A large appliance maker sells floor robots under its own name and buys them complete from us, with the price reopened every year. It now wants a robot vacuum cleaner that also mops, for households with hard floors and low carpets whose owners are out all day.

The robot must clean under beds and cupboards, sweep into corners, stay off the stairs and put up with bumping furniture. Owners empty it, fill it and clear out hair without tools. They carry it in one hand and set it down carelessly, often on one wheel first.

It charges on the buyer's existing dock. This gives 19 V and 1 A through two sprung contacts, 74 mm apart, which meet the underside 44 mm behind the robot's front edge.

We are an injection moulder with our own assembly line. Our toolroom builds moulds with no more than two side slides. Line staff change often, so nothing may need adjusting by hand.

| Target | Value |
|---|---|
| Volume | 50,000 a year |
| Gap under furniture | 95 mm |
| Body width, without bristles | 380 mm at most |
| Mass, empty | 3.3 kg at most |
| Running time | 2 h at 18 W average, 14.4 V pack |
| Charging time | 4 h at most |
| Dust / water carried | at least 0.35 L / 0.2 L |
| Suction | at least 400 Pa |
| Driving speed | at least 0.25 m/s |
| Ramps, with water aboard | 8° |
| Sweeping reach past the rim, toward a corner | at least 25 mm |
| Safety | IEC 60335-2-2 |
| Price ex works | 46 US dollars, then 3% less each year |

The designer's answer:

### What the robot has to carry

I reckon on 2.95 kg empty. With 0.27 kg of water and some dust it is 3.3 kg, which sets two load cases:

- **Ramp:** 3.3 × 9.81 × sin 8° = 4.5 N. I allow 3 N of drag and 1 N for a gentle start, so the wheels must push 8.5 N.
- **Set down on one wheel:** 3.3 × 9.81 = 32 N at rest; the knock of a careless landing is to be tested.

Two hours at 18 W take 36 Wh. Four 18650 cells of 2,500 mAh in series give exactly that at 14.4 V.

### Keeping the nose down

The robot stands on two wheels and a front caster. Water and dust ride behind the axle, so balance governs the layout.

| Choice | Taken | Alternative | Why it loses |
|---|---|---|---|
| Water | Tank under the dust bin, in one drawer | Tank clipped under the body | 0.2 L in the 10 mm gap needs 200 cm² before any walls, and leaves no room for a cloth |
| Battery | In the nose, 90 mm ahead of the axle | 90 mm behind it | 200 g moved 180 mm shifts the balance 11 mm back; I have about 8 mm |
| Wheel motor | Behind the wheel | In line with the axle | 20 mm between bay and tyre; the motor is 31 mm long |
| Pick-up | Roller and suction | Suction alone | The mouth has seven times the inlet's area, so 400 Pa moves little air at the floor |
| Guidance | Wheel encoders and infrared | Turning range finder on top | A 15 mm turret makes 100 mm, over the 95 mm gap, and costs more |

The drawer's bay is 157 mm wide at the bottom and starts at the axle. The tank fills its front end from 10 to 46 mm above the floor, and the bin goes on to 78.5 mm. The shell closes at 85 mm. The wheel wells' rear corners lie about 160 mm from the centre, so the body is 340 mm across.

### Wheels on swinging gearboxes

Each gear case is also the suspension arm. It swings about its motor, 56 mm behind the axle, and drops 22°, or 21 mm at the tyre. The spring pulls 13 N on a 37 mm horn, so the tyre gets 13 × 37 / 56 = 8.6 N. Each wheel carries about 13 N even when the robot is empty, so the arms rest on their stops and the ride height stays fixed.

The 4 mm axle runs in two sintered bushes. Set down on the tyre's inner edge, it bends by 32 × 10.2 = 326 N mm where it steps down to 3.5 mm in the hub, which is 78 MPa, under half the yield of soft C10C, about 180 MPa.

| Drive | Needed | Given |
|---|---|---|
| Wheel, 66:1 | 8.5 × 0.0345 / 2 = 0.15 N m | 5 mN m × 66 × 0.72 = 0.24 N m |
| Roller, 5.7:1 | 1.5 N at 19 mm = 0.029 N m | 8 mN m × 5.7 × 0.8 = 0.036 N m |
| Side brush, 33:1 | 0.3 N at 70 mm = 0.021 N m | 1.3 mN m × 33 × 0.76 = 0.033 N m |
| Fan, direct | to be measured | 5 mN m at 14,000 rpm |

The drags at roller and brush are my allowances. Brushed motors do all this at the lowest price. One pinion serves the wheels and side brushes, and one motor size the wheels and fan.

### From floor to bin

The roller's soft tufts reach 1 mm below the wheels; the stiff ones end level with them. A ramp leads the dirt from the roller's rim to the bin's inlet, 62 × 12 mm, whose sill stands 8.5 mm above the floor inside. A rubber flap closes the inlet when the drawer is carried. Air leaves through foam, a pleated filter and the fan. The impeller is 42 mm across, so its rim runs at 30.8 m/s, and ½ × 1.2 × 30.8² gives about 570 Pa before losses.

The side brushes stand at the front left and right, where their 70 mm radius reaches 32 mm past the rim.

### Water without a pump

Four felt wicks in silicone outlets feed the cloth. A pump would add a motor, leads and price. The cloth is 9 mm thick and hangs on hook patches 8.5 mm above the floor. The hooks sink 0.5 mm into its loops, so it lies on the floor without lifting the wheels.

### Stairs and furniture

Four sensors look down along the front edge, the middle two 25 mm ahead of the caster's roller as it trails. To stop within that from 0.29 m/s, the robot must brake at 0.29² / (2 × 0.025) = 1.7 m/s², and harder to make up for the sensors' delay; this is to be tested. The bumper yields only 4 mm, so infrared has to slow the robot before contact. The bumper then works a switch on either side and lands six ribs on the chassis. A full-speed knock of ½ × 3.3 × 0.29² = 0.14 J is to be tested.

### Materials and processes

At 50,000 a year, moulds pay for nearly every shape. Walls get 1° of draft, tall ones 0.55°. Openings lean 3° where the mould halves meet, which saves slides. Dust bin and roller housing need two, our limit; the brush hubs' three sockets must be drilled.

| Pieces | Material | Process |
|---|---|---|
| Chassis, shell, bumper, housings, hoods, wheel hubs | ABS | Injection moulding |
| Tank, bin, lid, top panel, lenses | PC | Injection moulding |
| Wheel gear cases and covers | PA6-GF30 | Injection moulding |
| Gears | Acetal and PA6, in turn along the wheel train | Injection moulding |
| Caster cup, brush and roller gear cases | Acetal | Injection moulding |
| Tyres; outlets and fill plug | TPE; silicone | Moulding |
| Roller core | ABS rod | Sawn and drilled |
| Axles, caster stem, roller pin | C10C steel | Cold heading |
| Charging pads | Brass, nickel plated | Stamping |
| Seals, mop padding | Foam | Die cutting |

Motors, battery, switches, filter, wicks, bushes, gear pins and screws are bought.

### Leads, assembly and service

The main board lies over the battery, with sockets along its edges, so each module unplugs alone. The wheel leads have a bow for the arm's swing. The fan's current crosses two sprung contacts at the bay's side.

Wheel modules, brush drives, roller unit and drawer are built aside. The first three go into the chassis from above, then the main and obstacle boards, the shell and the bumper. Battery, hatch, roller and guard follow from below. Wheel shafts and stops are fixed by moulded seats, so nothing is adjusted.

For cleaning, the drawer slides out on a latch, and the roller's guard unclips by hand. The model has no grip yet for carrying in one hand; one must be added.

### Check against the brief

| Target | Verdict |
|---|---|
| 50,000 a year | Not shown; mould cavities and line time must be worked out |
| 95 mm gap | Met: 85 mm |
| 380 mm width | Met: 340 mm |
| 3.3 kg | To be tested; estimate 2.95 kg |
| 2 h at 18 W, 14.4 V | To be tested; 36 / 18 = 2.0 h, with no reserve for ageing; cells of higher capacity are needed |
| 4 h charge on the dock | Pads fit, 74 mm apart and 44 mm behind the front edge; time to be tested: 2.5 Ah / 0.9 A = 2.8 h, plus the taper |
| 0.35 L dust | Volume met: 0.24 + 0.16 = 0.4 L over and behind the tank; half is above the inlet's sill, so filling is to be tested |
| 0.2 L water | Met: 0.27 L brimful |
| 400 Pa | To be tested |
| 0.25 m/s | Met: 80 rpm on 69 mm tyres gives 0.29 m/s |
| 8° ramp | To be tested |
| 25 mm reach | Met: 32 mm |
| IEC 60335-2-2 | To be tested; a 5 A fuse guards the pack, and the main switch cuts every drive |
| Price | Still to be costed, with the yearly 3% cut; served by brushed motors, shared pinions, wicks and no turret |

The ramp is the tightest point. I estimate the full robot's centre of mass 8 mm ahead of the axle and 45 mm high, so the caster lifts at about 10°. On 8° the controller must start at no more than about 0.3 m/s². Its limit is now 1 m/s², which lifts the caster, and must come down.

Two more weak spots stay open. The brush hubs hang 2.6 mm above the floor, so I promise no door sills; they also dip into a low carpet's pile, and must sit higher. Along a wall, the bristles stop 3 mm short of the body's flank, and must be longer.

design.py (build123d, millimetres) builds the pieces and their assembly, and ends with product, the parts list, where each made piece names the folder of its shop programs. Its other words: bodies: what moves as one, the first standing still; joins: how the copies of a body hold; joints: a tree, each at 0 in the pose drawn; stops: copies that meet at the end of a range; couples: gears, screws, belts and cables; followers: pushed along until they touch; rolls: how it runs on the floor; springs: their two ends; cables: drawn only; order: each copy with the way it comes from, and how far; show: about six seconds of the product at work; along: threaded on before the wire is fixed; beside: lies by the product; bends: pressed aside as the other moves; limbs: a latch, tab or flap that bends as part of its piece; yearly: how many are made in a year; spec: the ratings, loads, sizes and flows of such a product; drives: what moves each axis. Part 1 of 4:

FILE: design.py
"""Round robot vacuum cleaner with a water tank for mopping. It stands on its wheels; +y is forward, +x its right."""
import math

from build123d import *


SIDES = (1, -1)
SKIN, WALL, THIN, CASE_WALL = 3.0, 2.5, 2.0, 1.6
DRAFT, TALL_DRAFT = 1.0, 0.55
SHUT_OFF = 3  # the lean of an opening's edge, along which the halves of its mould shut on each other
GATE_SINK = 0.7  # room for the vestige of a gate on a face that seats or runs
PLAY = 0.2
SMALL_PILOT, SMALL_CLEAR, SMALL_BOSS = 1.75, 2.4, 4.6  # for ISO 7049 ST2.2
LARGE_PILOT, LARGE_CLEAR, LARGE_BOSS = 2.3, 3.2, 6.0  # for ISO 7049 ST2.9
BOARD_T = 1.6

# Body
BUMPER_R, SHELL_R, CHASSIS_R, NOSE_R = 170, 169, 167, 159
NOSE_T = 4  # the nose wall takes the bumper's knocks
HEIGHT = 85
BELLY_Z, BELLY_R = 10, 141  # the flat underside
RING_Z = 16  # underside of the rim
LEDGE_R, LEDGE_Z = 150.5, RING_Z + WALL
FLOOR_Z, LEDGE_TOP = BELLY_Z + SKIN, LEDGE_Z + WALL
RIM_TOP = 27  # the chassis backs the foot of the shell's skirt
SPLIT_Y = 6.4  # half the gap between bumper and shell
# The robot stands on its axle and the caster. Walls behind the axle are thin, and the top panel lies over the nose, so that a full tank doesn't lift the caster.
PANEL_R, PANEL_Y, PANEL_T = 152, -45, 3  # top panel, cut off straight behind
CEILING_Z = HEIGHT - PANEL_T - SKIN
SHOULDER_R, BRIM_R, BRIM_Z, VISOR_Z = 8, 165, 80, 72  # edge of the top shell
WELLS = [((157, -17), 8.8, 62), ((92.5, -127), 8.8, 48), ((118.5, 48), 8.8, 27), ((90, -11), 8.8, 27), ((89, -80), 14, 48)]  # place, bore and the screw's seat
PAIRING_AT, PAIRING_D, PAIRING_Z = (107, 50.5), 7.5, 15
PAIRING_LABEL_AT, PAIRING_LABEL_D = (97, 53.5), 8.5
PAIRING_BOARD_Z, PAIRING_SCREW = 20, 7.5
PATCH = (34, 21, 1.5)
CHASSIS_PATCH, TANK_PATCH = (100.3, -57.7), (46.5, -14.5)
SIDE_WINDOW = (148.8, 154.2, 13)  # x, x and front end of the gap behind the bumper's ends
SWITCH_ANGLE, SWITCH_Z, SWITCH_PLATE = -125, 28.5, (24, 20)  # main switch
BUTTON_Y, BUTTON_D, BUTTON_SCREW_X, BUTTON_BOARD_Z = 45, 24, 18, 72  # start button
PANEL_GATE = (0, BUTTON_Y + BUTTON_D)  # a dimple in the shell takes the vestige
BUTTON_BOARD, BUTTON_Z = (44, 20), CEILING_Z - 0.4  # the flange stands off, so that it never holds the key down

# Subminiature microswitches, 13 x 6, with a leaf lever that is pressed 23 from its hinge. They switch after 7.5 degrees (3 mm, give or take 0.8),
# and are pressed 1.8 mm further
SWITCH_HINGE, SWITCH_TERMINALS, SWITCH_T, TERMINAL_Y, TERMINAL_HOLE = (-5.4, 5.3), (-5.08, 0, 5.08), 5.8, -3.55, 1.2
LEVER_L, LEVER_T, LEVER_REACH = 25, 0.3, 23
LEVER_FREE, LEVER_AT_REST, LEVER_PRESSED = 12.5, 10, 0.5  # its angle when free, on the bumper at rest, and on a dropped wheel's horn

# Bumper
BUMPER_TRAVEL, BUMPER_T = 4, 4
BUMPER_SKEW, SKEW_TRAVEL = 1.4, 1.6  # degrees that it swings about the far hook at a knock on its flank, and how far its middle then goes back
STOP_ANGLES, STOP_W = (5, 45, 66), 2.4  # ribs that land on the nose wall and take the knock
STRIP_R, STRIP_T = 155, 2.2
BUMPER_Z, BUMPER_TOP = RING_Z + STRIP_T, BRIM_Z - 0.3
STRIP_SCREW_R, STRIP_SCREW_ANGLES = 165.3, (11.8, 35.3, 58.5, 82.4)
SILL_Z, WINDOW_Y = 62, 35  # infrared window
TAB_X, TAB_Y, TAB_T = (51, 65), (146.2, 140.5), 2.4  # the strip's hooks: their two ends, and the front face there
VENT_ANGLE, VENT_R, VENT = 58.5, 149, (12, 4)
PLUNGER_X, PLUNGER_Y, PLUNGER_W = 80, 131, 3.6
BUMPER_SPRING_D, BUMPER_SPRING_L, BUMPER_SPRING_Z = 5, 19, 56
BUMP_SWITCH_X, BUMP_SWITCH_Y, PUSHER_W, PUSHER_Z = 41.5, 135.6, 2.6, (52, 57)
SKID_X, SKID_Y, SKID_WINDOW = 151, (24, 27), (16, 51)
SENSOR_Z, SENSOR_R, SENSOR_SPAN = 59, (135, 157.5), 73  # obstacle board
SENSOR_SCREW_R, SENSOR_SCREW_ANGLES = 145, (-38, 0, 38)
RECEIVERS, BLIND_X = [(141, 6.8), (151, 61.2)], 12.3  # for the dock's beams, on each side: radius and angle; a blind stands inboard of each front one
CLIFF_R, CLIFF_ANGLES, CLIFF = 148.3, (-68.8, -11.5, 11.5, 68.8), (29, 6.6)
CLIFF_TOP, CLIFF_EAR, CLIFF_FLANGE, CLIFF_EYE_X, CLIFF_EYE_W = 26, 8.5, 1.5, 6.6, 11.3
PRISM_W, PRISM_ANGLE = 4, 30  # bends each beam 18 degrees inward, so that lamp and receiver cross on the floor

# Battery, hatch and charging pads
HATCH = [(68.5, 74.3), (68.2, 102), (64, 125.5), (40, 135)]
HATCH_CORNER_R, HATCH_CLIP_X, HATCH_CLIP_Y = 10, 64.6, 112
HATCH_LABEL, HATCH_NOTCH_X = (24.2, 104.5), 27.5
CLIP_W, CLIP_REACH, CLIP_TOP, CLIP_RAKE, BARB, BARB_Z = 19, 7.1, 24, 8, 0.6, FLOOR_Z + 0.1
HOOK_LAP, HOOK_T, HOOK_SWING = 2.5, 2.4, 30  # hatch and guard are hooked over the floor behind, and swung up so many degrees
HATCH_HOOK_X, HOOK_ROOF = (34, 54), 17
BATTERY, BATTERY_Y = (135, 19.6, 41), 89.8  # four IEC 18650 cells, two in line and two high, with tabs, wrap and the protection board on top
BATTERY_ROOF, BATTERY_LEAD_X = BELLY_Z + THIN + BATTERY[2] + 2.2, -53
NICHE, NICHE_ROOF, CONNECTOR_AT, CONNECTOR = (-58, -25, 99, 111), 40, (-35, 106.6), (14.6, 6, 22)  # the pack is unplugged here, under the hatch
PAD_AT, PAD, PAD_T, PAD_BEND_R, PAD_TIP = (37, 126), (17, 10), 0.4, 0.5, 2
PAD_Z, PAD_TAB_Y, PAD_K = BELLY_Z - PAD_T, (-5, 2), 0.43
RECESS_Z = BELLY_Z + THIN + PLAY  # floor of the hatch's recess
RECESS_TOP = RECESS_Z + WALL
PAD_KNEE = RECESS_TOP - PAD_Z - PAD_BEND_R  # the pad's legs are clinched over the chassis from here
PAD_LEG = PAD_KNEE + math.pi / 2 * (PAD_BEND_R + PAD_T / 2) + PAD_TIP

# Caster
CASTER_Y, CASTER_WELL_D, CASTER_TRAIL = 127, 41.5, 6.3
CASTER_R, CASTER_END_R, CASTER_W, CASTER_PIN = 11, 8.3, 20.6, (3, 30)
CUP_KNEE, CUP_TOP, CASTER_ROOF, STEM_D, STEM_TOP = 10.2, 25, 30, 4, 42
CASTER_SNAP = 0.2  # the slots to the pin's seats are so much narrower than the pin

# Gearing: involute, 20 degrees; pinions are shifted out and wheels in by the same amount
PINION, PINION_L, SHIFT, BACKLASH = 12, 3, 0.3, 0.1
PIN_D, PIN_L, PIN_GRIP, PIN_FLOAT = 2, 12, 0.02, 0.2
CASE_H, COVER_H = 7.7, 3.8
GEAR_Z, GEAR_L, GEAR_FACE = 2.05, 7.4, 3.3

# Drive wheels
WHEEL_R, TYRE_X, TYRE_W, TREADS, TREAD_H = 34.5, 112.6, 18.2, 26, 1.1
RIM_R, RIM_KEYS, TYRE_STRETCH = 31.5, 12, 0.7
CASE_X = 122.3
WHEEL_WELL_X, WHEEL_WELL_Y = (102.6, 122.6, 138.8), (-41, 29, 38)
WELL_NOTCH = (143.2, -8.3, 5.2)
WHEEL_STAGES = [(0.5, 28, 30), (0.6, 30, 12), (0.6, 41, -10), (0.8, 40, -24)]  # module, teeth of the wheel, direction from its pinion
WHEEL_DROP = 22  # degrees
ARM_REAR_Y, HOOD_ROOF = -72, 60.5
HOOD_SCREWS = [(96.8, -28), (132.5, 34.8), (120, -77.8)]
ARM_WIRE, BUMPER_WIRE, LATCH_WIRE, LATCH_SPRING_D = 0.8, 0.4, 0.5, 7
TRUNNION_D, HORN_W, HORN_T, HORN_R = 6, 7, 3.4, 37
ARM_SPRING_D, ARM_POST_Y, ARM_POST_D, ARM_STOP_R = 6.2, 21, 4.2, 21

# Side brushes
BRUSH_AT, BRUSH_R, BRUSH_ARM_R, BRUSH_HUB_D = (97, 89.5), 70, 24, 23
BRUSH_ANGLES, BRUSH_ARM_Z, BRUSH_DROOP = {1: 189, -1: -5}, 6.6, 12  # free, the tufts are straight, and reach 4 below the wheels
SOCKET_D, SOCKET_L = 3, 6
DISH_D, DISH_HOLE_D, DISH_Z = 56, 27.5, 13.5
SIDE_CASE_Z, SIDE_CASE_H, SIDE_CASE_ANGLE = 21.2, 12.5, -50
SIDE_STAGES = [(0.5, 38, 210), (0.5, 38, 90), (0.5, 40, 210)]
SIDE_LUGS, SIDE_FEET, SIDE_LUG_Z = [(-9.5, 13.3), (-9.5, -13.3)], [(-16.5, 0), (41.5, 0)], 6  # the lid's screws, and those that go on into the chassis
SIDE_GEAR_L, SIDE_FACE, SIDE_PIN_L = 6.4, 2.5, 14  # gears that pass over each other stay 0.9 apart
SIDE_GEAR_Z, SIDE_SHAFT_D, SIDE_SQUARE, SIDE_SHAFT_END = (5.6, 1.9), 6.8, 4.6, 5.6
SIDE_GEAR_ROOM = 21.8  # across the space in which the output gear turns

# Roller
ROLLER_Y, ROLLER_Z, ROLLER_R = 37, 18, 19
SOFT_ROWS, STIFF_ROWS = (1, 3), (0, 2)  # soft tufts reach 1 mm below the wheels, and sweep a hard floor; stiff ones end level with it, and comb a carpet's pile
CORE_D, CORE_BORE, CORE_X, CAP_COLLAR, CAP_L = 17, 11, (-71.5, 75), 3, 6.5
TUFT_D, TUFT_DEPTH, TUFT_ROWS, TUFT_COUNT, TUFT_PITCH, TUFT_TWIST, TUFT_ANGLE = 2.5, 6, 4, 22, 6.3, 7.5, -52
GUARD_X, GUARD_Y, GUARD_Z, GUARD_CLIP_X, GUARD_CLIP_Y, GUARD_HOOK_X = 90.8, (4.2, 60.5), 9, 53, 59.2, (84.4, 90.2)
MOUTH_X, MOUTH_Y = (-72.5, 76), (19.7, 54.3)
SCRAPER_Y, WING_END, WING_T, WING_H, PIP_PITCH, GUARD_GROOVE_Z = 16.6, (88, 27), 1.4, 6, 39, GUARD_Z + 0.8
SCRAPER_X = (MOUTH_X[0] + 0.3, MOUTH_X[1] - 0.3)
CHAMBER_R, CHAMBER_X, CHAMBER_Z = 19.6, (-75.2, 78.3), GUARD_Z + THIN + 0.1
DUCT_X, DUCT_Y, DUCT_TOP, INLET, INLET_Z, GASKET_Y = 37, (3.25, 26), 77, (62, 12), 62.5, 2.25
GASKET_W, GASKET_T, RAMP_T = 2.5, 3, 1.6  # the gasket is narrow and squeezed by a quarter, so that the latch lets go easily
HOUSING_SCREWS, HOUSING_LUG_Z = [(25, 65), (95.3, 9)], 17
ROLLER_CASE_X, ROLLER_SQUARE, BLOCK = -77.3, 5.2, (12, 9.6)
ROLLER_STAGES = [(0.6, 48, 160), (0.6, 46, 256), (0.6, 17, 260)]
ROLLER_LUGS = [(21.5, 9.5), (-18, 19), (26.5, 45.5)]
ROLLER_GEAR_ROOM = 12.8  # across the space in which the output gear turns

# Rear unit: tank, dust bin and fan
BAY_X, BAY_UPPER_X, STEP_Z = 78.5, 81, 20.5
FLARE = [(78.5, -127.8), (102.7, -162.8)]  # the bay's mouth widens along this line
UNIT_GAP = 0.3
TANK_Y, TANK_TOP, TANK_SEAM_Y, TANK_NOTCH_X, TANK_SCREW = -56, 46, -52.2, 72.8, (75.5, -49.4)
DRIPS, DRIP_HEAD_D, DRIP_D = [(70.8, -10), (70.8, -31)], 5, 3
WICK, VENT_HOLE_D = (1.6, 6), 0.6
BIN_Y, UNIT_TOP, LID_Z, BIN_WALL, UNIT_WALL = -99, 78.5, 74.7, 2.6, 2
BIN_FLOOR, SEAL_Z, SEAL_T, LID_TAB_W = STEP_Z + THIN, LID_Z - 2.2, 3, 20  # the foam is squeezed by a quarter
LID_CATCH_X, LID_RIB_X = ((22, 56), (20, 58)), 74.9  # the beads in front and the hooks behind
FILL_AT, FILL_D, TETHER_L, TETHER_PEG, PLUG_TAB, PLUG_TAB_Z = (62, -16), 13, 26, 3, (22, 10), 0.6
FILTER, FILTER_Y, PREFILTER_T, FLAP_T = (100, 10, 50), -88, 5, 0.5
FILTER_SLOT_Y = FILTER_Y + FILTER[1] / 2 + 0.7 * PREFILTER_T  # the squeezed prefilter presses the filter on its seat
UNIT_WELLS, UNIT_WELL_D, UNIT_WELL_TOP = [(66.2, -87), (71.5, -133.5)], 7, 60
UNIT_LIP_X = 60
LABEL, LABEL_Y = (46.5, 28), -123
FAN_Z, FAN_Y, FAN_PLATE, FAN_EYE_D = 47.9, -101.5, (68, 54.8), 24
IMPELLER_D, BLADES, VOLUTE_R, VOLUTE_OFFSET, VOLUTE_H = 42, 9, 25.2, 3, 10.5
EXHAUST_X, EXHAUST, EXHAUST_Z, EXHAUST_PITCH, EXHAUST_COUNT = 42, (34, 2.6), 34, 6, 6
LATCH_X, LATCH_Y, LATCH_FLOOR, LATCH_TRAVEL, CATCH_Y = 12, (-163.3, -142.3), 63.8, 2.7, -149.3
CONTACT_Y, CONTACT_Z, CONTACT = -110, 25.5, (8, 10)  # fan contacts
CONTACT_RAMP = (1.2, 3.6)  # depth and length of their lead-in on the unit's cover
CLOTH, CLOTH_SEAM_Y, QUILT, CLOTH_HEM, CLOTH_AT = [(92, -1), (93, -40), (135, -53), (122, -84), (0, -146)], -78, (3, 1), 5, (0, -200)
BACKING_T, PADDING_T, PADDING_R, TERRY_T = 1, 5, 1.5, 3  # with the patches' hooks 0.5 deep in its loops, the pad lies on the floor and doesn't lift the wheels

# Main board
MAIN_Z = 64
MAIN_OUTLINE = [(64, 60), (64, 117), (46, 128)]
MAIN_SCREWS, MAIN_POST = [(51, 84), (18, 122)], (0, 88)
SOCKET_X, SOCKET_Y = 59.5, (64, 124)
PLUG_PITCH, PLUG_H = {"ZH": 1.5, "PH": 2, "EH": 2.5, "XH": 2.5}, {"ZH": 4.3, "PH": 6, "EH": 6, "XH": 7}  # JST series
SOCKETS = {  # place, turn, poles and series. Plugs that fit each other's sockets have one pin-out: of the two-pole ones, switches take ZH, fan and side brushes PH, the roller EH and the dock XH
    "battery": ((-SOCKET_X, 97), 90, 5, "XH"), "main switch": ((-SOCKET_X, 110), 270, 2, "ZH"), "dock": ((-49.3, 119.4), 0, 2, "XH"), "pairing": ((SOCKET_X, 102), 90, 2, "ZH"),
    "right wheel": ((SOCKET_X, 74), 90, 5, "PH"), "left wheel": ((-SOCKET_X, 74), 90, 5, "PH"), "right brush": ((SOCKET_X, 92), 90, 2, "PH"), "left brush": ((-SOCKET_X, 85), 90, 2, "PH"),
    # no pin stands over the crest of the roller motor's can
    "left drop": ((-32, SOCKET_Y[0]), 180, 2, "ZH"), "roller": ((-24, SOCKET_Y[0]), 0, 2, "EH"), "fan": ((-16, SOCKET_Y[0]), 0, 2, "PH"),
    "button": ((40, SOCKET_Y[0]), 0, 4, "PH"), "right drop": ((50, SOCKET_Y[0]), 180, 2, "ZH"),
    "obstacle": ((0, SOCKET_Y[1]), 0, 12, "PH"), **{f"cliff {k}": ((x, SOCKET_Y[1]), 0, 3, "PH") for k, x in enumerate((-37, -26, 26, 37), 1)},
}
SENSOR_SOCKET, BUTTON_SOCKET, CLIFF_SOCKET, PAIRING_SOCKET, ENCODER_SOCKET = (140.5, 28.7), (8, 6.2), (0, -1.2), (0, 0.3), (0, 13.5)
FORK_X, FORK_Y, FORK_Z = (94, 97.8), -1, (55, 68)  # stepped ribs that carry the leads, and keep them from the shell's bosses

# Motors: can diameter and length, shaft diameter and length, boss diameter, half the screws' spacing
MOTOR_370, MOTOR_385, MOTOR_500 = (24.4, 30.8, 2, 7, 6.4, 8.5), (27.7, 37.8, 2.3, 7.5, 10, 8), (32, 19.5, 2, 5.5, 6.2, 8)
FAN_MOTOR = (*MOTOR_370[:3], 10, *MOTOR_370[4:])
ENCODER_D, ENCODER_T, ENCODER_TAB = 24, 1.0, (14, 17.5)


def polar(r, angle, about=(0, 0)):
    return about[0] + r * math.cos(math.radians(angle)), about[1] + r * math.sin(math.radians(angle))


def ahead(r, angle):
    """The point at r from the middle, so many degrees to the right of straight ahead."""
    return polar(r, 90 - angle)


def both(*points):
    return [(side * x, y) for x, y in points for side in SIDES]


def around(points):
    """A symmetric outline from its right half, listed from rear to front."""
    return [*points, *[(-x, y) for x, y in reversed(points) if x]]


def gear_train(stages, pinions, last_angle=0):
    """Each shaft's centre and the angle of one of its teeth, from the motor to the last wheel at the origin."""
    centres, angles = [(0, 0)], [last_angle]
    for (module, count, way), pinion in reversed(list(zip(stages, pinions))):
        centres.insert(0, polar(-module * (pinion + count) / 2, way, centres[0]))
        angles.insert(0, way - (angles[0] - way - 180 - 180 / count) * count / pinion)
    return centres, angles


ROLLER_PINIONS = [PINION, PINION, ROLLER_STAGES[1][1]]
WHEEL_SHAFTS, WHEEL_PHASES = gear_train(WHEEL_STAGES, [PINION] * 4)
SIDE_SHAFTS = gear_train(SIDE_STAGES, [PINION] * 3)[0]
ROLLER_SHAFTS, ROLLER_PHASES = gear_train(ROLLER_STAGES, ROLLER_PINIONS)
PIVOT = WHEEL_SHAFTS[0]  # the arm swings about its motor
PIVOT_Y, PIVOT_Z = PIVOT[0], WHEEL_R + PIVOT[1]
ARM_LUGS = [polar(21.5, -50), (-19, -16.4), polar(15.6, 235, PIVOT), polar(21.5, 55)]
HORN_X = CASE_X + CASE_H - HORN_T / 2
HORN_EYE = (PIVOT_Y, PIVOT_Z + HORN_R)
HOOD_TOP = HOOD_ROOF + WALL


def horn_front(z):
    """Where the horn's front face crosses a height when the wheel has dropped."""
    return PIVOT_Y + HORN_W / 2 / math.cos(math.radians(WHEEL_DROP)) + (z - PIVOT_Z) * math.tan(math.radians(WHEEL_DROP))


def lever_face(angle):
    """Where a lever at that angle is pressed, from its switch's mounting holes."""
    return SWITCH_HINGE[0] + LEVER_REACH, SWITCH_HINGE[1] + LEVER_T / 2 + LEVER_REACH * math.tan(math.radians(angle))


HORN_SLOT = (PIVOT_Y - HORN_W / 2 - 0.4, horn_front(HOOD_TOP))
ARM_SPRING_Y = (PIVOT_Y - 2.5, ARM_POST_Y + (ARM_POST_D + ARM_WIRE) / 2)  # its loops lie round the horn's neck and the post
DROP_SWITCH_X, DROP_SWITCH_Y = HORN_X + HORN_T / 2 - lever_face(LEVER_PRESSED)[0], horn_front(HOOD_TOP + 4.5) + lever_face(LEVER_PRESSED)[1]
PUSHER_X, PUSHER_Y = BUMP_SWITCH_X + lever_face(LEVER_AT_REST)[0] - 1, BUMP_SWITCH_Y + lever_face(LEVER_AT_REST)[1] + 0.03
LATCH_AT, TETHER_AT = (0, sum(LATCH_Y) / 2), (FILL_AT[0], FILL_AT[1] - TETHER_L)
LATCH_SPRING_L = UNIT_TOP - PLAY - THIN - LATCH_FLOOR


# Sketches and features that the pieces share

def outline(points, radius=0):
    with BuildSketch() as sketch:
        turn = sum(a[0] * b[1] - a[1] * b[0] for a, b in zip(points, [*points[1:], points[0]]))
        Polygon(*(points if turn > 0 else points[::-1]), align=None)
        if radius:
            fillet(sketch.vertices(), radius)
    return sketch.sketch


def eased(points, radius, *corners):
    """An outline of which only the corners with these numbers are rounded."""
    with BuildSketch() as sketch:
        add(outline(points))
        fillet([sketch.vertices().sort_by_distance((*points[k], 0))[0] for k in corners], radius)
    return sketch.sketch


def rect(x0, x1, y0, y1, radius=0):
    return outline([(x0, y0), (x1, y0), (x1, y1), (x0, y1)], radius)


def panel(at, w, h, radius=0):
    return rect(at[0] - w / 2, at[0] + w / 2, at[1] - h / 2, at[1] + h / 2, radius)


def disc(d, at=(0, 0)):
    with BuildSketch() as sketch:
        with Locations(tuple(at)):
            Circle(d / 2)
    return sketch.sketch


def belt(circles, inset=0):
    """The outline of a belt laid anticlockwise round circles (centre, radius); a negative radius presses it in."""
    circles = [(c, r - inset) for c, r in circles]
    ways = [math.degrees(math.atan2(b[1] - a[1], b[0] - a[0]) - math.acos((p - q) / math.dist(a, b)))
            for (a, p), (b, q) in zip(circles, circles[1:] + circles[:1])]
    with BuildSketch() as sketch:
        with BuildLine():
            for k, (c, r) in enumerate(circles):
                sweep = (ways[k] - ways[k - 1]) % 360 - 360 * (r < 0)
                after, next_r = circles[(k + 1) % len(circles)]
                ThreePointArc(*(polar(r, ways[k - 1] + sweep * f, c) for f in (0, 0.5, 1)))
                Line(polar(r, ways[k], c), polar(next_r, ways[k], after))
        make_face()
    return sketch.sketch


def grown(sketch, amount):
    with BuildSketch() as larger:
        add(sketch)
        offset(amount=amount, kind=Kind.INTERSECTION)
    return larger.sketch


def mirrored(sketch):
    """A sketch and its image on the other side."""
    return [sketch, sketch.mirror(Plane.YZ)]


def tapered(sketch, z0, z1, draft=DRAFT):
    """The solids that have the sketch's size at z0 and narrow toward z1; a negative draft widens them."""
    solids = []
    for face in [face for one in (sketch if isinstance(sketch, list) else [sketch]) for face in one.faces()]:
        solid = Solid.extrude(face.moved(Location((0, 0, z0))), (0, 0, z1 - z0))
        sides = [side for side in solid.faces() if abs(side.normal_at().Z) < 0.5]
        solids.append(solid.draft(sides, Plane((0, 0, z0), z_dir=(0, 0, z1 - z0)), draft) if draft else solid)
    return solids


def pad(sketch, z0, z1, draft=DRAFT):
    add(tapered(sketch, z0, z1, draft))


def pocket(sketch, z0, z1, draft=DRAFT):
    add(tapered(sketch, z0, z1, draft), mode=Mode.SUBTRACT)


def bosses(d, z0, z1, places=((0, 0),), draft=DRAFT):
    """Round posts from z0, d across at their tip."""
    pad([disc(d, at) for at in places], z1, z0, -draft)


def holes(d, z0, z1, places=((0, 0),), draft=0):
    pocket([disc(d, at) for at in places], z0, z1, draft)


def seat(d, mouth, floor, places=((0, 0),), lead=1):
    """Straight bores with a lead-in of 15 degrees at the mouth."""
    holes(d, mouth, floor, places)
    holes(d, mouth + math.copysign(lead, floor - mouth), mouth, places, -15)


def roots(*levels, height=1, solid=None):
    """The inside corners where walls of that height or more stand on, or hang from, the flat faces at these levels."""
    skin = solid.faces() if solid else faces()
    floors = [face for face in skin.filter_by(Plane.XY) if any(abs(face.center().Z - z) < 1e-3 for z in levels)]
    walls = [(face.bounding_box(), set(face.edges())) for face in skin]
    corners = []
    for floor in floors:
        z, up = floor.center().Z, floor.normal_at().Z > 0
        rising = [edges for box, edges in walls if (box.max.Z - z if up else z - box.min.Z) >= height]
        corners += [edge for edge in floor.edges() if any(edge in edges for edges in rising)]
    return ShapeList(corners)


def rounded_pocket(sketch, mouth, floor, radius):
    """A drafted pocket whose floor meets its walls in a round."""
    add([solid.fillet(radius, solid.edges().filter_by_position(Axis.Z, floor - 1e-3, floor + 1e-3)) for solid in tapered(sketch, mouth, floor, TALL_DRAFT)], mode=Mode.SUBTRACT)


def cove(walls, floor, z, radius):
    """The rounded foot of walls that rise through a floor at z, as far as that floor's outline reaches."""
    joined = tapered(disc(2 * BUMPER_R), z - 1, z, 0)[0].fuse(walls)
    return joined.fillet(radius, roots(z, solid=joined)) & tapered(floor, z - 1, z + 2 * radius, 0)[0]


def spun(profile):
    """The solid that a profile (r, z), or a sketch of it, sweeps about the z axis."""
    sketch = outline(profile) if isinstance(profile, list) else profile
    return Solid.revolve(sketch.face().rotate(Axis.X, 90), 360, Axis.Z).rotate(Axis.Z, -90)


def drilled(d, depth):
    """A blind hole from z = 0 downward, with the drill's point."""
    return spun([(0, -depth - 0.3 * d), (d / 2, -depth), (d / 2, 1), (0, 1)])


def along_x(profile, x0, x1):
    """The solid of a profile (y, z), or a sketch of it, from x0 to x1."""
    sketch = outline(profile) if isinstance(profile, list) else profile
    return Solid.extrude(sketch.face().moved(Plane.YZ.offset(x0).location), (x1 - x0, 0, 0))


def along_y(sketch, y0, y1):
    """The solid of a sketch (x, z) from y0 to y1."""
    return Solid.extrude(sketch.face().moved(Plane.XZ.offset(-y0).location), (0, y1 - y0, 0))


def lean(height, draft=TALL_DRAFT):
    return height * math.tan(math.radians(draft))


def teeth(module, count, shift):
    """An involute gear with a tooth on +x."""
    pitch, pressure = module * count / 2, math.radians(20)
    base, root, tip = pitch * math.cos(pressure), pitch - (1.25 - shift) * module, pitch + (1 + shift) * module
    thick = module * (math.pi / 2 + 2 * shift * math.tan(pressure)) - BACKLASH / 2

    def half(r):
        a = math.acos(min(base / r, 1))
        return math.degrees(thick / 2 / pitch + math.tan(pressure) - pressure - math.tan(a) + a)

    foot = base if base > root + 0.05 else root
    flank, edges = (foot, (foot + tip) / 2, tip), []
    for k in range(count):
        at, step = 360 * k / count, 360 / count
        rise, fall = [polar(r, at - half(r)) for r in flank], [polar(r, at + half(r)) for r in reversed(flank)]
        gap = [polar(root, at + half(foot)), polar(root, at + step - half(foot))]
        edges += [Edge.make_three_point_arc(*rise), Edge.make_line(rise[-1], fall[0]), Edge.make_three_point_arc(*fall), Edge.make_line(*gap)]
        if foot > root:
            edges += [Edge.make_line(fall[-1], gap[0]), Edge.make_line(gap[1], polar(foot, at + step - half(foot)))]
    return Face(Wire(edges))


def at_rim(r, angle, z=0):
    """A place at the rim: x runs along it, y points outward."""
    return Location((*ahead(r, angle), z), (0, 0, -angle))


def side_drive(side):
    """The place of a side brush's gear case: its origin on the brush's axis, x toward the motor."""
    return Location((side * BRUSH_AT[0], BRUSH_AT[1], SIDE_CASE_Z), (0, 0, SIDE_CASE_ANGLE if side > 0 else 180 - SIDE_CASE_ANGLE))


def placed(place, *point):
    return list((place * Location(point)).position)


# Body

def bay_outline(half_width, gap=0, front=0):
    """The bay from above, run out past the rim; gap draws it in."""
    (x0, y0), (x1, y1) = FLARE
    knee = y0 + (half_width - x0) * (y1 - y0) / (x1 - x0)
    points = [(x1 - gap, -190), (x1 - gap, y1 - gap / 2), (half_width - gap, knee - gap / 2), (half_width - gap, front - gap)]
    return outline(around(points))


def wheel_well(rear, gap=0):
    (x0, x1, x2), (_, y1, y2) = WHEEL_WELL_X, WHEEL_WELL_Y
    return outline([(x0 - gap, rear - gap), (x2 + gap, rear - gap), (x2 + gap, y1 + gap), (x1 + gap, y1 + gap), (x1 + gap, y2 + gap), (x0 - gap, y2 + gap)], 1 + gap / 2)


def hood_lugs(r):
    """From each screw of a wheel's hood to the nearest wall of its well."""
    (_, y0), (x1, _), (x2, _) = HOOD_SCREWS
    return [belt([(at, r), (toward, r - 1)]) for at, toward in zip(HOOD_SCREWS, [(WHEEL_WELL_X[0], y0), (x1, WHEEL_WELL_Y[1]), (x2, ARM_REAR_Y)])]


def hatch_outline():
    with BuildSketch() as sketch:
        add(outline(around(HATCH)))
        fillet(sketch.vertices().group_by(Axis.Y)[0], HATCH_CORNER_R)
    return sketch.sketch


def hatch_hook_ways():
    """The hatch's hooks swing up through these, into the foot of the battery's well."""
    return mirrored(rect(HATCH_HOOK_X[0] - 0.3, HATCH_HOOK_X[1] + 0.3, HATCH[0][1] - 0.3, BATTERY_Y - BATTERY[1] / 2))


def guard_outline(gap=0):
    x, y0, y1 = GUARD_X + gap, GUARD_Y[0] - gap, GUARD_Y[1] + gap
    return outline(around([(x, y0), (x, y1 - 3), (x - 5, y1)]))


def pad_outline(gap=0):
    x, y = PAD[0] / 2 + gap, PAD[1] / 2 + gap
    return outline(around([(x, -y), (x, PAD_TAB_Y[1] + gap), (x - 4.5, y)]))


def hook_outline(behind=0, gap=0):
    (x0, x1), (y0, y1) = TAB_X, TAB_Y
    y0, y1 = y0 + gap * (y0 - y1) / (x1 - x0), y1 - gap * (y0 - y1) / (x1 - x0)
    return outline([(x0 - gap, y0 - TAB_T - behind), (x1 + gap, y1 - TAB_T - behind), (x1 + gap, y1), (x0 - gap, y0)])


def under_belly(rim_z):
    """What lies below the flat underside, its chamfer and a rim at rim_z."""
    knee = BELLY_R + (LEDGE_R - BELLY_R) * (rim_z - BELLY_Z) / (LEDGE_Z - BELLY_Z)
    return spun([(0, 0), (200, 0), (200, rim_z), (knee, rim_z), (BELLY_R, BELLY_Z), (0, BELLY_Z)])

def make_chassis():
    stock = BELLY_Z - 2  # every feature starts here; the underside is cut last
    inner_r, wall_top, rim_r = NOSE_R - NOSE_T, CEILING_Z - PLAY, SHELL_R - SKIN - PLAY
    brushes, caster = both(BRUSH_AT), [(0, CASTER_Y)]
    battery = panel((0, BATTERY_Y), BATTERY[0] + 1.6, BATTERY[1] + 1.4, 2)
    cliffs = [at_rim(CLIFF_R, angle) for angle in CLIFF_ANGLES]
    cliff_screws = [placed(place, 0, -CLIFF_EAR, 0)[:2] for place in cliffs]
    sensor_screws = [ahead(SENSOR_SCREW_R, angle) for angle in SENSOR_SCREW_ANGLES]
    side_screws = [placed(side_drive(side), *lug, 0)[:2] for side in SIDES for lug in SIDE_FEET]
    pairing_screw = [(PAIRING_AT[0] - PAIRING_SCREW, PAIRING_AT[1])]
    with BuildPart() as chassis:
        # floor, with the nose wall in front and the rim behind
        add(spun(eased([(0, stock), (NOSE_R + 0.1, stock), (NOSE_R - 0.4, VISOR_Z - PLAY), (inner_r + 0.5, VISOR_Z - PLAY), (inner_r - 0.1, LEDGE_TOP),
                        (LEDGE_R - 1, LEDGE_TOP), (BELLY_R - 1, FLOOR_Z), (0, FLOOR_Z)], NOSE_T / 2, 4)))
        pocket(rect(-200, 200, -200, -SPLIT_Y - 5.8), LEDGE_Z, HEIGHT, -TALL_DRAFT)
        pocket(rect(-200, 200, SIDE_WINDOW[2] + 2, 200), SENSOR_Z, HEIGHT, -DRAFT)
        rear = rect(-200, 200, -200, -SPLIT_Y)
        pad((disc(2 * CHASSIS_R) - disc(2 * LEDGE_R - 2)) & rear, LEDGE_Z, stock, 0)
        toe, taper = rim_r - 2 * SKIN, lean(RIM_TOP - LEDGE_Z)
        rim = eased([(toe, stock), (rim_r, stock), (rim_r, LEDGE_Z), (rim_r - taper, RIM_TOP), (rim_r - SKIN + taper, RIM_TOP), (rim_r - SKIN, LEDGE_Z), (toe, LEDGE_Z)], SKIN / 2, 5)
        add(spun(rim) & tapered(rect(-200, 200, -200, -SPLIT_Y - 3), LEDGE_Z, HEIGHT, TALL_DRAFT)[0])
        pocket([panel(at, 22, 22) - disc(2 * NOSE_R + 2) for at in both(WELLS[0][0])] + [disc(26, at) for at in both(WELLS[1][0])], LEDGE_TOP, HEIGHT, -TALL_DRAFT)
        pocket([at_rim(SHELL_R, SWITCH_ANGLE) * panel((0, 0), SWITCH_PLATE[0] + 8, 20)], LEDGE_Z, HEIGHT, -TALL_DRAFT)
        pocket(mirrored(rect(PLUNGER_X - 3.2, PLUNGER_X + 3.2, 125, 150)) + mirrored(rect(PUSHER_X - 10, PUSHER_X + 4, 139, 160))
               + mirrored(rect(SKID_X - 8, 165, *SKID_WINDOW)), LEDGE_TOP, HEIGHT, -TALL_DRAFT)
        # walls of the bay
        bay = tapered(bay_outline(BAY_UPPER_X, -2.9), stock, wall_top, TALL_DRAFT)[0] & spun(shell_profile(SKIN + 0.5, 0))
        add([bay, cove(bay, rect(-90, 90, -115, FORK_Y), FLOOR_Z, WALL / 2)])  # the round stops short of the guard's hooks
        # wheel wells, with the bosses for their hoods
        pad(mirrored(wheel_well(ARM_REAR_Y, WALL + 0.2) - wheel_well(ARM_REAR_Y, 0.15)), stock, PIVOT_Z, TALL_DRAFT)
        for well, inside in zip(mirrored(wheel_well(ARM_REAR_Y, WALL + 0.2)), mirrored(wheel_well(ARM_REAR_Y, 1))):
            walls, foot = tapered(well, stock, PIVOT_Z, TALL_DRAFT)[0], grown(well, WALL) - inside
            add([cove(walls, foot, FLOOR_Z, WALL / 2), cove(walls, (foot & rect(-200, 200, -200, WHEEL_WELL_Y[0])) - disc(2 * LEDGE_R - 8), LEDGE_Z, WALL / 2)])
        pad([one for lug in hood_lugs(LARGE_BOSS / 2) for one in mirrored(lug - wheel_well(ARM_REAR_Y, 1.2))], PIVOT_Z, stock, -TALL_DRAFT)
        # humps over the recesses of the underside
        pad(grown(hatch_outline(), WALL), stock, RECESS_TOP)
        well, niche = tapered(grown(battery, WALL - PLAY), stock, BATTERY_ROOF + WALL, TALL_DRAFT)[0], tapered(grown(rect(*NICHE, 1), THIN), stock, NICHE_ROOF + WALL, TALL_DRAFT)[0]
        box = well + niche
        for hump in (box.fillet(WALL / 2, new_edges(well, niche, combined=box).filter_by_position(Axis.Z, FLOOR_Z, HEIGHT)),
                     *tapered(disc(CASTER_WELL_D + 2 * THIN - 0.4, caster[0]), CASTER_ROOF + WALL, stock, -TALL_DRAFT)):
            add([hump, cove(hump, hatch_outline() & panel((0, 0), 2 * HATCH_CLIP_X - 2, 400), RECESS_TOP, THIN / 2)])
        with Locations(*brushes):
            add(spun(eased([(0, stock), (DISH_D / 2 + 1, stock), (DISH_D / 2 + 1, FLOOR_Z - 0.3), (DISH_HOLE_D / 2 + THIN, DISH_Z + THIN),
                            (DISH_HOLE_D / 2 + THIN - 0.1, SIDE_CASE_Z), (0, SIDE_CASE_Z)], THIN / 2, 3)))
        for at, d, z in WELLS:
            bosses(d + 2.8, stock, z + THIN, both(at), TALL_DRAFT)
        for ((x, y), _, z), (dx, dy) in zip(WELLS[2:], ((0, -6.5), (-6.5, 0), (-6, 0))):
            pad([panel(at, 3 if dx else 5, 5 if dx else 3) for at in both((x + dx, y + dy))], z + THIN, stock, -TALL_DRAFT)
        bosses(PAIRING_D + 3.6, stock, PAIRING_Z + 3.6, [PAIRING_AT])
        pad([place * panel((0, 0), CLIFF[0] + 3.4, CLIFF[1] + 3.4, 1.5) for place in cliffs], stock, CLIFF_TOP, TALL_DRAFT)
        # posts and ribs
        bosses(SMALL_BOSS, stock, CLIFF_TOP, cliff_screws)
        bosses(SMALL_BOSS, stock, PAIRING_BOARD_Z, pairing_screw)
        bosses(SMALL_BOSS, stock, HOUSING_LUG_Z, both(*HOUSING_SCREWS))
        bosses(SMALL_BOSS, stock, SIDE_CASE_Z + SIDE_LUG_Z, side_screws)
        bosses(SMALL_BOSS - 0.2, stock, SENSOR_Z, sensor_screws, TALL_DRAFT)
        bosses(SMALL_BOSS, CASTER_ROOF + 1, MAIN_Z, both(MAIN_SCREWS[1]), TALL_DRAFT)
        bosses(SMALL_BOSS, BATTERY_ROOF + 1, MAIN_Z, both(MAIN_SCREWS[0]))
        bosses(3, BATTERY_ROOF + 1, MAIN_Z, [MAIN_POST])
        bosses(STEM_D + 2 * THIN, CASTER_ROOF + 1, STEM_TOP, caster)
        for x, half, top in ((WHEEL_WELL_X[0] - 1.5, 1, PIVOT_Z - 1), (FORK_X[1], 0.7, FORK_Z[0]), (FORK_X[0], 0.5, FORK_Z[1])):
            pad(mirrored(rect(BAY_UPPER_X + 1, x, FORK_Y - half, FORK_Y + half)), top, stock, -TALL_DRAFT)
        pad([at_rim(SHELL_R - 7.6, SWITCH_ANGLE) * panel((x, -4), THIN, 8) for x in (-11, 11)], stock, SWITCH_Z + 4, TALL_DRAFT)
        pad(mirrored(rect(BAY_UPPER_X + 2, 116, -101, -99)) + [rect(-1, 1, GUARD_Y[1] + 2, BATTERY_Y - 11)], stock, LEDGE_TOP + 6)
        pad(mirrored(rect(104, 106, -120, ARM_REAR_Y - 1.5)) + mirrored(rect(BAY_UPPER_X + 2, WHEEL_WELL_X[0] - 1.5, -39, -37)), stock, LEDGE_TOP + 6)
        pad([panel((-BAY_UPPER_X - 6, CONTACT_Y + y), 3, THIN) for y in (-4.4, 4.4)], stock, CONTACT_Z + 4, TALL_DRAFT)
        # channels for the bumper's springs
        heel, half = PLUNGER_Y - BUMPER_SPRING_L, BUMPER_SPRING_D / 2 + PLAY
        channel = rect(PLUNGER_X - half - 1.4, PLUNGER_X + half + 1.4, heel - 1.4, PLUNGER_Y - 7) - rect(PLUNGER_X - half, PLUNGER_X + half, heel - 0.06, PLUNGER_Y)
        pad(mirrored(channel), SENSOR_Z, stock, -TALL_DRAFT)
        pad(mirrored(rect(PLUNGER_X + half + 1, sensor_screws[-1][0], sensor_screws[-1][1] - 1.4, sensor_screws[-1][1] + 1.4)), SENSOR_Z - 2, stock, -TALL_DRAFT)
        pad([panel(at, 2 * half + 1, 1.2) for at in both((PLUNGER_X, heel + 10))], BUMPER_SPRING_Z - BUMPER_SPRING_D / 2, stock, -TALL_DRAFT)
        # the underside
        add(under_belly(LEDGE_Z) - tapered(rear, RING_Z, HEIGHT, 0)[0], mode=Mode.SUBTRACT)
        pocket(grown(hatch_outline(), 0.3), stock, RECESS_Z, 0)
        for x, y in both(PAD_AT):
            pad(Pos(x, y) * (pad_outline(-0.3) & panel((0, 0), PAD[0] - 2.4, 20)), RECESS_Z, BELLY_Z, 0)
        rounded_pocket(battery, RECESS_Z - 0.1, BATTERY_ROOF, WALL / 2)
        pocket(rect(*NICHE, 1), RECESS_Z - 0.1, NICHE_ROOF, TALL_DRAFT)
        rounded_pocket(disc(CASTER_WELL_D, caster[0]), stock, CASTER_ROOF, THIN / 2)
        with Locations(*brushes):
            add(spun(eased([(0, stock), (DISH_D / 2 + 4, BELLY_Z - 1), (DISH_HOLE_D / 2, DISH_Z),
                            (DISH_HOLE_D / 2 - 0.1, SIDE_CASE_Z - WALL), (0, SIDE_CASE_Z - WALL)], THIN / 2, 3)), mode=Mode.SUBTRACT)
        for at, d, z in WELLS:
            rounded_pocket([disc(d, one) for one in both(at)], stock, z, 0.7)
            holes(LARGE_CLEAR, z, z + THIN, both(at))
        holes(PAIRING_D, stock, PAIRING_Z, [PAIRING_AT], DRAFT)
        holes(PAIRING_LABEL_D, stock, BELLY_Z + 0.4, [PAIRING_LABEL_AT])
        pocket(mirrored(panel((GUARD_CLIP_X, 69.5), CLIP_W + 1, 7.5)) + mirrored(panel((74, HATCH_CLIP_Y), 6, CLIP_W + 1)), stock, BELLY_Z + 1, 0)
        # openings
        pocket(bay_outline(BAY_X), stock, STEP_Z, -TALL_DRAFT)
        room = tapered(bay_outline(BAY_UPPER_X, -0.15), STEP_Z - PLAY, HEIGHT, -TALL_DRAFT)[0]
        rails_and_corners = room.edges().filter_by(lambda edge: abs(edge.center().X) > BAY_X and edge.center().Y > CONTACT_Y and edge.center().Z < HEIGHT - 1)
        add(room.fillet(0.6, rails_and_corners), mode=Mode.SUBTRACT)
        pocket(rect(-DUCT_X - 2, DUCT_X + 2, -2, 4), INLET_Z - INLET[1] / 2 - 7, HEIGHT, -DRAFT)
        pocket(panel((-BAY_UPPER_X - 0.5, CONTACT_Y), 6, CONTACT[0] - 0.1), STEP_Z, HEIGHT, -TALL_DRAFT)  # slot for the fan's contacts
        pocket(mirrored(wheel_well(WHEEL_WELL_Y[0])), stock, LEDGE_TOP + 1, 0)
        pocket(mirrored(rect(WHEEL_WELL_X[2] - 2, WELL_NOTCH[0], *WELL_NOTCH[1:])), stock, HEIGHT, -TALL_DRAFT)
        for side in SIDES:
            add(pivot_seats(side), mode=Mode.SUBTRACT)
        pocket(panel((GUARD_X, sum(GUARD_Y) / 2 - 1.5), 1.2, 6), stock, FLOOR_Z + 1, 0)  # clears the guard's gate
        pocket([guard_outline(0.3), *mirrored(rect(GUARD_CLIP_X - CLIP_W / 2 - 0.5, GUARD_CLIP_X + CLIP_W / 2 + 0.5, GUARD_CLIP_Y, GUARD_CLIP_Y + CLIP_REACH))], stock, FLOOR_Z + 1, 0)
        clip_way = rect(HATCH_CLIP_X - 0.4, HATCH_CLIP_X + CLIP_REACH, HATCH_CLIP_Y - CLIP_W / 2 - 0.4, HATCH_CLIP_Y + CLIP_W / 2 + 0.4)
        pocket(mirrored(clip_way), stock, RECESS_TOP + 1, 0)
        pocket(mirrored(Pos(2, 0) * clip_way), FLOOR_Z, RECESS_TOP + 3, 0)
        pocket([place * panel((0, 0), *CLIFF, 1) for place in cliffs], stock, LEDGE_Z + 0.3, TALL_DRAFT)
        eyes = [place * panel(at, CLIFF_EYE_W, CLIFF[1] - 0.25, 1) for place in cliffs for at in both((CLIFF_EYE_X, 0))]  # the wall between them keeps the lamp from the receiver
        pocket(eyes, LEDGE_Z + 0.3, CLIFF_TOP + 3.5, -TALL_DRAFT)
        pocket(mirrored(hook_outline(BUMPER_TRAVEL + 0.5, 0.25)) + mirrored(at_rim(VENT_R, VENT_ANGLE) * panel((0, 0), *VENT))
               + mirrored(rect(*SIDE_WINDOW[:2], -SPLIT_Y, SIDE_WINDOW[2])), stock, LEDGE_TOP + NOSE_T / 2, 0)
        pocket([panel((x + end * (PAD[0] / 2 - 0.3), y + sum(PAD_TAB_Y) / 2), 1.4, PAD_TAB_Y[1] - PAD_TAB_Y[0] + 2 * PLAY) for x, y in both(PAD_AT) for end in SIDES], stock, RECESS_TOP + 1, 0)
        pocket([panel((x, y - 0.5), 10, 5) for x, y in both(PAD_AT)], RECESS_TOP, stock, 0)  # each pad comes with its lead soldered on
        pocket(panel(PAIRING_AT, TACT_SWITCH_W + 0.3, TACT_SWITCH_W + 0.3), PAIRING_Z + 1.1, PAIRING_Z + 5, 0)
        holes(4.2, PAIRING_Z - 1, PAIRING_Z + 2, [PAIRING_AT])
        pocket(panel(CONNECTOR_AT, CONNECTOR[0] + PLAY, CONNECTOR[1] + PLAY), NICHE_ROOF - 1, NICHE_ROOF + WALL, 0)
        pocket(hatch_hook_ways(), RECESS_Z - 1, HOOK_ROOF, 0)
        pocket([Pos(0, -4) * way for way in hatch_hook_ways()], FLOOR_Z, RECESS_TOP + 1, 0)
        holes(STEM_D + PLAY, CASTER_ROOF - 1, STEM_TOP, caster)
        holes(SIDE_SHAFT_D + 4, DISH_Z, SIDE_CASE_Z + 1, brushes)
        # screw holes
        holes(LARGE_PILOT, PIVOT_Z, FLOOR_Z + 2, both(*HOOD_SCREWS), TALL_DRAFT)
        holes(SMALL_PILOT, CLIFF_TOP, CLIFF_TOP - 9, cliff_screws)
        holes(SMALL_PILOT, PAIRING_BOARD_Z, FLOOR_Z, pairing_screw)
        holes(SMALL_PILOT, HOUSING_LUG_Z, BELLY_Z + 1.5, both(*HOUSING_SCREWS))
        holes(SMALL_PILOT, SIDE_CASE_Z + SIDE_LUG_Z, SIDE_CASE_Z + SIDE_LUG_Z - 9, side_screws)
        holes(SMALL_PILOT, SENSOR_Z, SENSOR_Z - 9, sensor_screws)
        holes(SMALL_PILOT, MAIN_Z, MAIN_Z - 6, both(*MAIN_SCREWS))
    return chassis.part


def pivot_seats(side):
    """The arm's two bearings: the motor's can in the inner wall of the well, the trunnion in the outer one."""
    x0, _, x2 = WHEEL_WELL_X
    return [along_x(disc(d + 2 * PLAY, (PIVOT_Y, PIVOT_Z)), side * (x - 4), side * (x + 4)) for d, x in ((MOTOR_370[0], x0), (TRUNNION_D, x2))]


def shell_profile(inset, bottom):
    """The top shell's outside, or a skin so much inside it."""
    top, r = HEIGHT - inset, SHELL_R - inset
    with BuildSketch() as sketch:
        add(outline([(0, bottom), (r + lean(LEDGE_Z - bottom), bottom), (r - lean(top - LEDGE_Z), top), (0, top)]))
        fillet(sketch.vertices().group_by(Axis.Y)[-1].sort_by(Axis.X)[-1], SHOULDER_R - inset)
    return sketch.sketch


def shell_front():
    """What lies ahead of the skirt's ends, at the height of the brim."""
    return rect(-200, 200, lean(BRIM_Z - LEDGE_Z, SHUT_OFF) - SPLIT_Y - 0.6, 200)


def shell_openings():
    """The room for the bumper in front, for the tank unit behind, and for the main switch."""
    notch = at_rim(SHELL_R, SWITCH_ANGLE) * panel((0, 0), SWITCH_PLATE[0] + 2 * PLAY, 10)
    return [*tapered(shell_front() - disc(2 * NOSE_R + 4), BRIM_Z, 0, -SHUT_OFF), *tapered(bay_outline(BAY_UPPER_X, -1.1, -110), LEDGE_Z - 1, CEILING_Z, SHUT_OFF),
            *tapered(notch, SWITCH_Z + SWITCH_PLATE[1] / 2 + PLAY, LEDGE_Z - 1, -SHUT_OFF)]


def top_panel_outline(gap=0):
    with BuildSketch() as sketch:
        add(disc(2 * (PANEL_R + gap)) & rect(-200, 200, PANEL_Y - gap, 200))
        fillet([corner for corner in sketch.vertices() if corner.Y < PANEL_Y + 1], 12 + gap)
    return sketch.sketch


def under_panel(at):
    return math.hypot(*at) < PANEL_R and at[1] > PANEL_Y


def make_top_shell():
    buttons = both((BUTTON_SCREW_X, BUTTON_Y))
    with BuildPart() as shell:
        add(spun(shell_profile(0, LEDGE_Z)))
        add(spun(shell_profile(SKIN, LEDGE_Z - 1)), mode=Mode.SUBTRACT)
        pad(top_panel_outline(SKIN), HEIGHT - 1, CEILING_Z, 0)
        add(shell_openings(), mode=Mode.SUBTRACT)
        pocket(shell_front() - disc(2 * BRIM_R), BRIM_Z, HEIGHT, -DRAFT)
        pad((disc(2 * NOSE_R - 0.8) - disc(2 * NOSE_R - 6.8)) & rect(-200, 200, -SPLIT_Y - THIN, 200), HEIGHT - 1, VISOR_Z, TALL_DRAFT)
        # catch and notch for the latch
        pad(rect(-LATCH_X, LATCH_X, CATCH_Y - 2.2, CATCH_Y), HEIGHT - 1, CEILING_Z - PLAY, 0)
        pocket(rect(1.5 - LATCH_X, LATCH_X - 1.5, -180, CATCH_Y - 2.2, 2), CEILING_Z - 1, HEIGHT + 1, -DRAFT)
        # ribs and bosses
        pad([*mirrored(rect(BAY_UPPER_X + 2.6, BAY_UPPER_X + 4.2, -70, -22)), rect(-130, 130, 28, 29.6)], HEIGHT - 1, CEILING_Z - 3)
        pad(mirrored(rect(74, 75.6, 29, 112)), CEILING_Z + 0.5, CEILING_Z - 3)
        pad(panel((-BAY_UPPER_X - 1.6, CONTACT_Y), WALL, CONTACT[0] + 0.4), HEIGHT - 1, CONTACT_Z + CONTACT[1] / 2 + 0.3, TALL_DRAFT)  # keeps the fan's contacts in their slot
        pad([panel(at, 8, 2) for at in both((DROP_SWITCH_X, DROP_SWITCH_Y - 2))], HEIGHT - 1, HOOD_TOP + SWITCH_T + 0.3)  # keep the drop switches on their pegs
        pad(mirrored(rect(BLIND_X - 0.9, BLIND_X + 0.9, RECEIVERS[0][0] - 3, NOSE_R - 1.6)), HEIGHT - 1, SENSOR_Z + BOARD_T + 1.5, TALL_DRAFT)  # blinds
        for at, _, z in WELLS:
            cored = under_panel(at)  # from above, where the panel hides it
            bosses(LARGE_BOSS + cored, HEIGHT - 1, z + THIN, both(at), TALL_DRAFT)
            holes(LARGE_PILOT, z + THIN, min(z + 24, CEILING_Z + 1), both(at), TALL_DRAFT)
            if cored:
                holes(3.8, z + 14, HEIGHT, both(at), -TALL_DRAFT)
        pocket(top_panel_outline(PLAY), HEIGHT, HEIGHT - PANEL_T, 0)
        holes(8, HEIGHT - PANEL_T, HEIGHT - PANEL_T - GATE_SINK, [PANEL_GATE], DRAFT)
        bosses(SMALL_BOSS, CEILING_Z + 1, BUTTON_BOARD_Z + BOARD_T, buttons)
        holes(SMALL_PILOT, BUTTON_BOARD_Z, CEILING_Z, buttons)
        holes(BUTTON_D + 2 * PLAY, CEILING_Z - 1, HEIGHT, [(0, BUTTON_Y)])
    return shell.part


def make_top_panel():
    with BuildPart() as top:
        pad(top_panel_outline(), 0, PANEL_T, 0)
        holes(BUTTON_D + 2 * PLAY, 0, PANEL_T, [(0, BUTTON_Y)])
        chamfer(top.edges().group_by(Axis.Z)[-1], 0.4)
    return top.part


def make_start_button():
    top, key_top = HEIGHT - BUTTON_Z, BUTTON_BOARD_Z + BOARD_T + TACT_SWITCH_H - BUTTON_Z
    with BuildPart() as button:
        bosses(BUTTON_D - 0.2, 0, top)
        fillet(button.edges().sort_by(Axis.Z)[-1], 0.8)
        bosses(BUTTON_D + 3.6, 0, -1.2, draft=0)
        holes(BUTTON_D - 3.2, -1.2, top - 1.6, draft=DRAFT)
        bosses(5.6, top - 1, key_top - 1.1)
        fillet(roots(top - 1.6), 0.8)
        seat(TACT_SWITCH_BUTTON - 0.05, key_top - 1.1, key_top, lead=0.3)
        holes(2.2, key_top, top - 1.6)
    return button.part


def make_switch_plate():
    w, h = SWITCH_PLATE
    frame = around([(w / 2 + lean(h, SHUT_OFF), -h / 2), (w / 2, h / 2)])  # follows the notch in the shell
    with BuildPart() as plate:
        pad(panel((0, 0), w + 5, h), 0, 1.8)
        pad(outline(frame), 0, 6.8)
        pocket(outline([(x - math.copysign(1.6, x), y - math.copysign(1.6, y)) for x, y in frame], 1), 6.8, 1.8)
        fillet(roots(1.8).filter_by_position(Axis.X, 1 - w / 2, w / 2 - 1).filter_by_position(Axis.Y, 1 - h / 2, h / 2 - 1), 0.8)
        pad([panel((x, 0), 2, h - 2) for x in (-w / 2 - 0.6, w / 2 + 0.6)], 1.8, 3.6)
        pocket(panel((0, 0), ROCKER_SWITCH_CUT_L + 0.2, ROCKER_SWITCH_CUT_W), 0, 1.8, 0)  # cut-out of a 15 x 10.5 rocker switch
    return plate.part


def bumper_radius(z):
    return BUMPER_R - lean(z - BUMPER_Z)


def bumper_ribs(x, width, tip, top):
    """A rib on each side of the bumper that reaches back to tip at the height of its springs."""
    rib = rect(x - width / 2, x + width / 2, tip - lean(BUMPER_SPRING_Z - LEDGE_TOP), 180) & disc(2 * (BUMPER_R - BUMPER_T) + 2.4)
    return tapered(mirrored(rib), LEDGE_TOP + PLAY, top, TALL_DRAFT)


def pushers():
    return bumper_ribs(PUSHER_X, PUSHER_W, PUSHER_Y, PUSHER_Z[1])


def make_bumper():
    inner = BUMPER_R - BUMPER_T
    screws = [ahead(STRIP_SCREW_R, side * angle) for angle in STRIP_SCREW_ANGLES for side in SIDES]
    with BuildPart() as bumper:
        add(spun([(inner, BUMPER_Z), (BUMPER_R, BUMPER_Z), (bumper_radius(BUMPER_TOP), BUMPER_TOP), (inner + lean(BUMPER_TOP - BUMPER_Z), BUMPER_TOP)]))
        pocket(rect(-200, 200, -200, SPLIT_Y), BUMPER_Z - 1, HEIGHT, -TALL_DRAFT)
        pocket(rect(-200, 200, WINDOW_Y, 200), SILL_Z, HEIGHT, -SHUT_OFF)
        bosses(SMALL_BOSS, BUMPER_Z, BUMPER_Z + 8, screws)
        # stops, plungers for the springs, pushers for the switches, and skids that ride on the chassis
        stop = rect(-STOP_W / 2, STOP_W / 2, BUMPER_TRAVEL, inner + 1.2 - NOSE_R)
        pad([at_rim(NOSE_R, side * angle) * stop for angle in STOP_ANGLES for side in SIDES], BUMPER_Z, PUSHER_Z[1], TALL_DRAFT)
        add(bumper_ribs(PLUNGER_X, PLUNGER_W, PLUNGER_Y, SENSOR_Z - 0.5) + pushers())
        for x in (PUSHER_X, -PUSHER_X):  # cut back below, to pass over the cliff sensors
            add(along_x([(PUSHER_Y - 1, LEDGE_TOP), (math.sqrt(inner ** 2 - x ** 2) - 3, LEDGE_TOP), (PUSHER_Y - 1, PUSHER_Z[0])], x - 2, x + 2), mode=Mode.SUBTRACT)
        pad(mirrored(rect(SKID_X, 180, *SKID_Y) & disc(2 * inner + 2.4)), LEDGE_TOP + PLAY, LEDGE_TOP + 6)
        holes(SMALL_PILOT, BUMPER_Z, BUMPER_Z + 8, screws)
    return bumper.part


def behind_window():
    """The window's ends lean as its opening in the bumper does."""
    return tapered(rect(-200, 200, -200, WINDOW_Y + 0.15 + lean(4, SHUT_OFF)), SILL_Z - 4, BUMPER_TOP, SHUT_OFF)[0]


def make_bumper_window():
    foot, head = bumper_radius(SILL_Z), bumper_radius(BUMPER_TOP)
    lip = BUMPER_R - BUMPER_T + lean(SILL_Z - 3 - BUMPER_Z) - 0.05
    stop = NOSE_R - 0.4 + BUMPER_TRAVEL  # the flange lands on the shell's visor as the ribs below land on the chassis
    with BuildPart() as window:
        add(spun([(lip - 1.4, SILL_Z - 3), (lip, SILL_Z - 3), (lip, SILL_Z), (foot, SILL_Z), (head + 0.01, BUMPER_TOP - 1), (head - 1, BUMPER_TOP), (stop, BUMPER_TOP),
                  (stop, BUMPER_TOP - THIN), (lip - 1.4 - lean(BUMPER_TOP - SILL_Z + 1), BUMPER_TOP - THIN)]))
        add(behind_window(), mode=Mode.SUBTRACT)
    return window.part


def make_bumper_strip():
    screws = [ahead(STRIP_SCREW_R, side * angle) for angle in STRIP_SCREW_ANGLES for side in SIDES]
    with BuildPart() as strip:
        add(spun([(STRIP_R + 0.5, RING_Z), (SHELL_R - 0.5, RING_Z), (SHELL_R + 0.3, RING_Z + 0.8), (SHELL_R + 0.3, BUMPER_Z), (STRIP_R, BUMPER_Z), (STRIP_R, RING_Z + 0.5)]))
        pocket(rect(-200, 200, -200, SPLIT_Y), 0, HEIGHT, 0)
        pad(mirrored(Pos(0, 2) * hook_outline(2)), RING_Z, BUMPER_Z, 0)
        pad(mirrored(hook_outline()), BUMPER_Z, LEDGE_TOP + 0.2, 0)
        holes(SMALL_CLEAR, RING_Z, BUMPER_Z, screws)
        holes(5, RING_Z, RING_Z + 1, screws)
    return strip.part


def clip_profile(foot):
    """A U-shaped spring clip (outward, z), whose barb lies over the chassis floor."""
    barb = BARB_Z
    return [(0, foot), (1.4, foot), (1.7, CLIP_TOP - 2.2), (2.3, CLIP_TOP - 1.3), (3.3, CLIP_TOP - 1.3), (3.9, CLIP_TOP - 2.2), (4.6, foot + 0.3), (CLIP_REACH - 0.4, foot + 0.3), (CLIP_REACH - 0.3, barb),
            (CLIP_REACH + BARB, barb), (CLIP_REACH + BARB, barb + 0.5), (5.8, barb + 4), (5.3, CLIP_TOP - 1.4), (4, CLIP_TOP), (1.6, CLIP_TOP), (0.3, CLIP_TOP - 1.4)]


def clip(foot):
    return along_x(clip_profile(foot), -CLIP_W, CLIP_W) & tapered(panel((0, 0), CLIP_W, 30), foot, CLIP_TOP + 1, CLIP_RAKE)[0]


def rear_hooks(y, foot, span):
    """The two rigid hooks on the rear edge of the hatch or the guard, which lie over the chassis floor."""
    tip, top = y - 0.3 - HOOK_LAP, BARB_Z + 2.2
    profile = [(y, foot), (y + HOOK_T, foot), (y + HOOK_T - 0.2, top), (y - 1, top), (tip, top - 1), (tip, BARB_Z), (y, BARB_Z)]
    return [along_x(profile, side * span[0], side * span[1]) for side in SIDES]


HATCH_CLIPS = [Location((side * HATCH_CLIP_X, HATCH_CLIP_Y, 0), (0, 0, -90 * side)) for side in SIDES]
GUARD_CLIPS = [Location(at) for at in both((GUARD_CLIP_X, GUARD_CLIP_Y))]
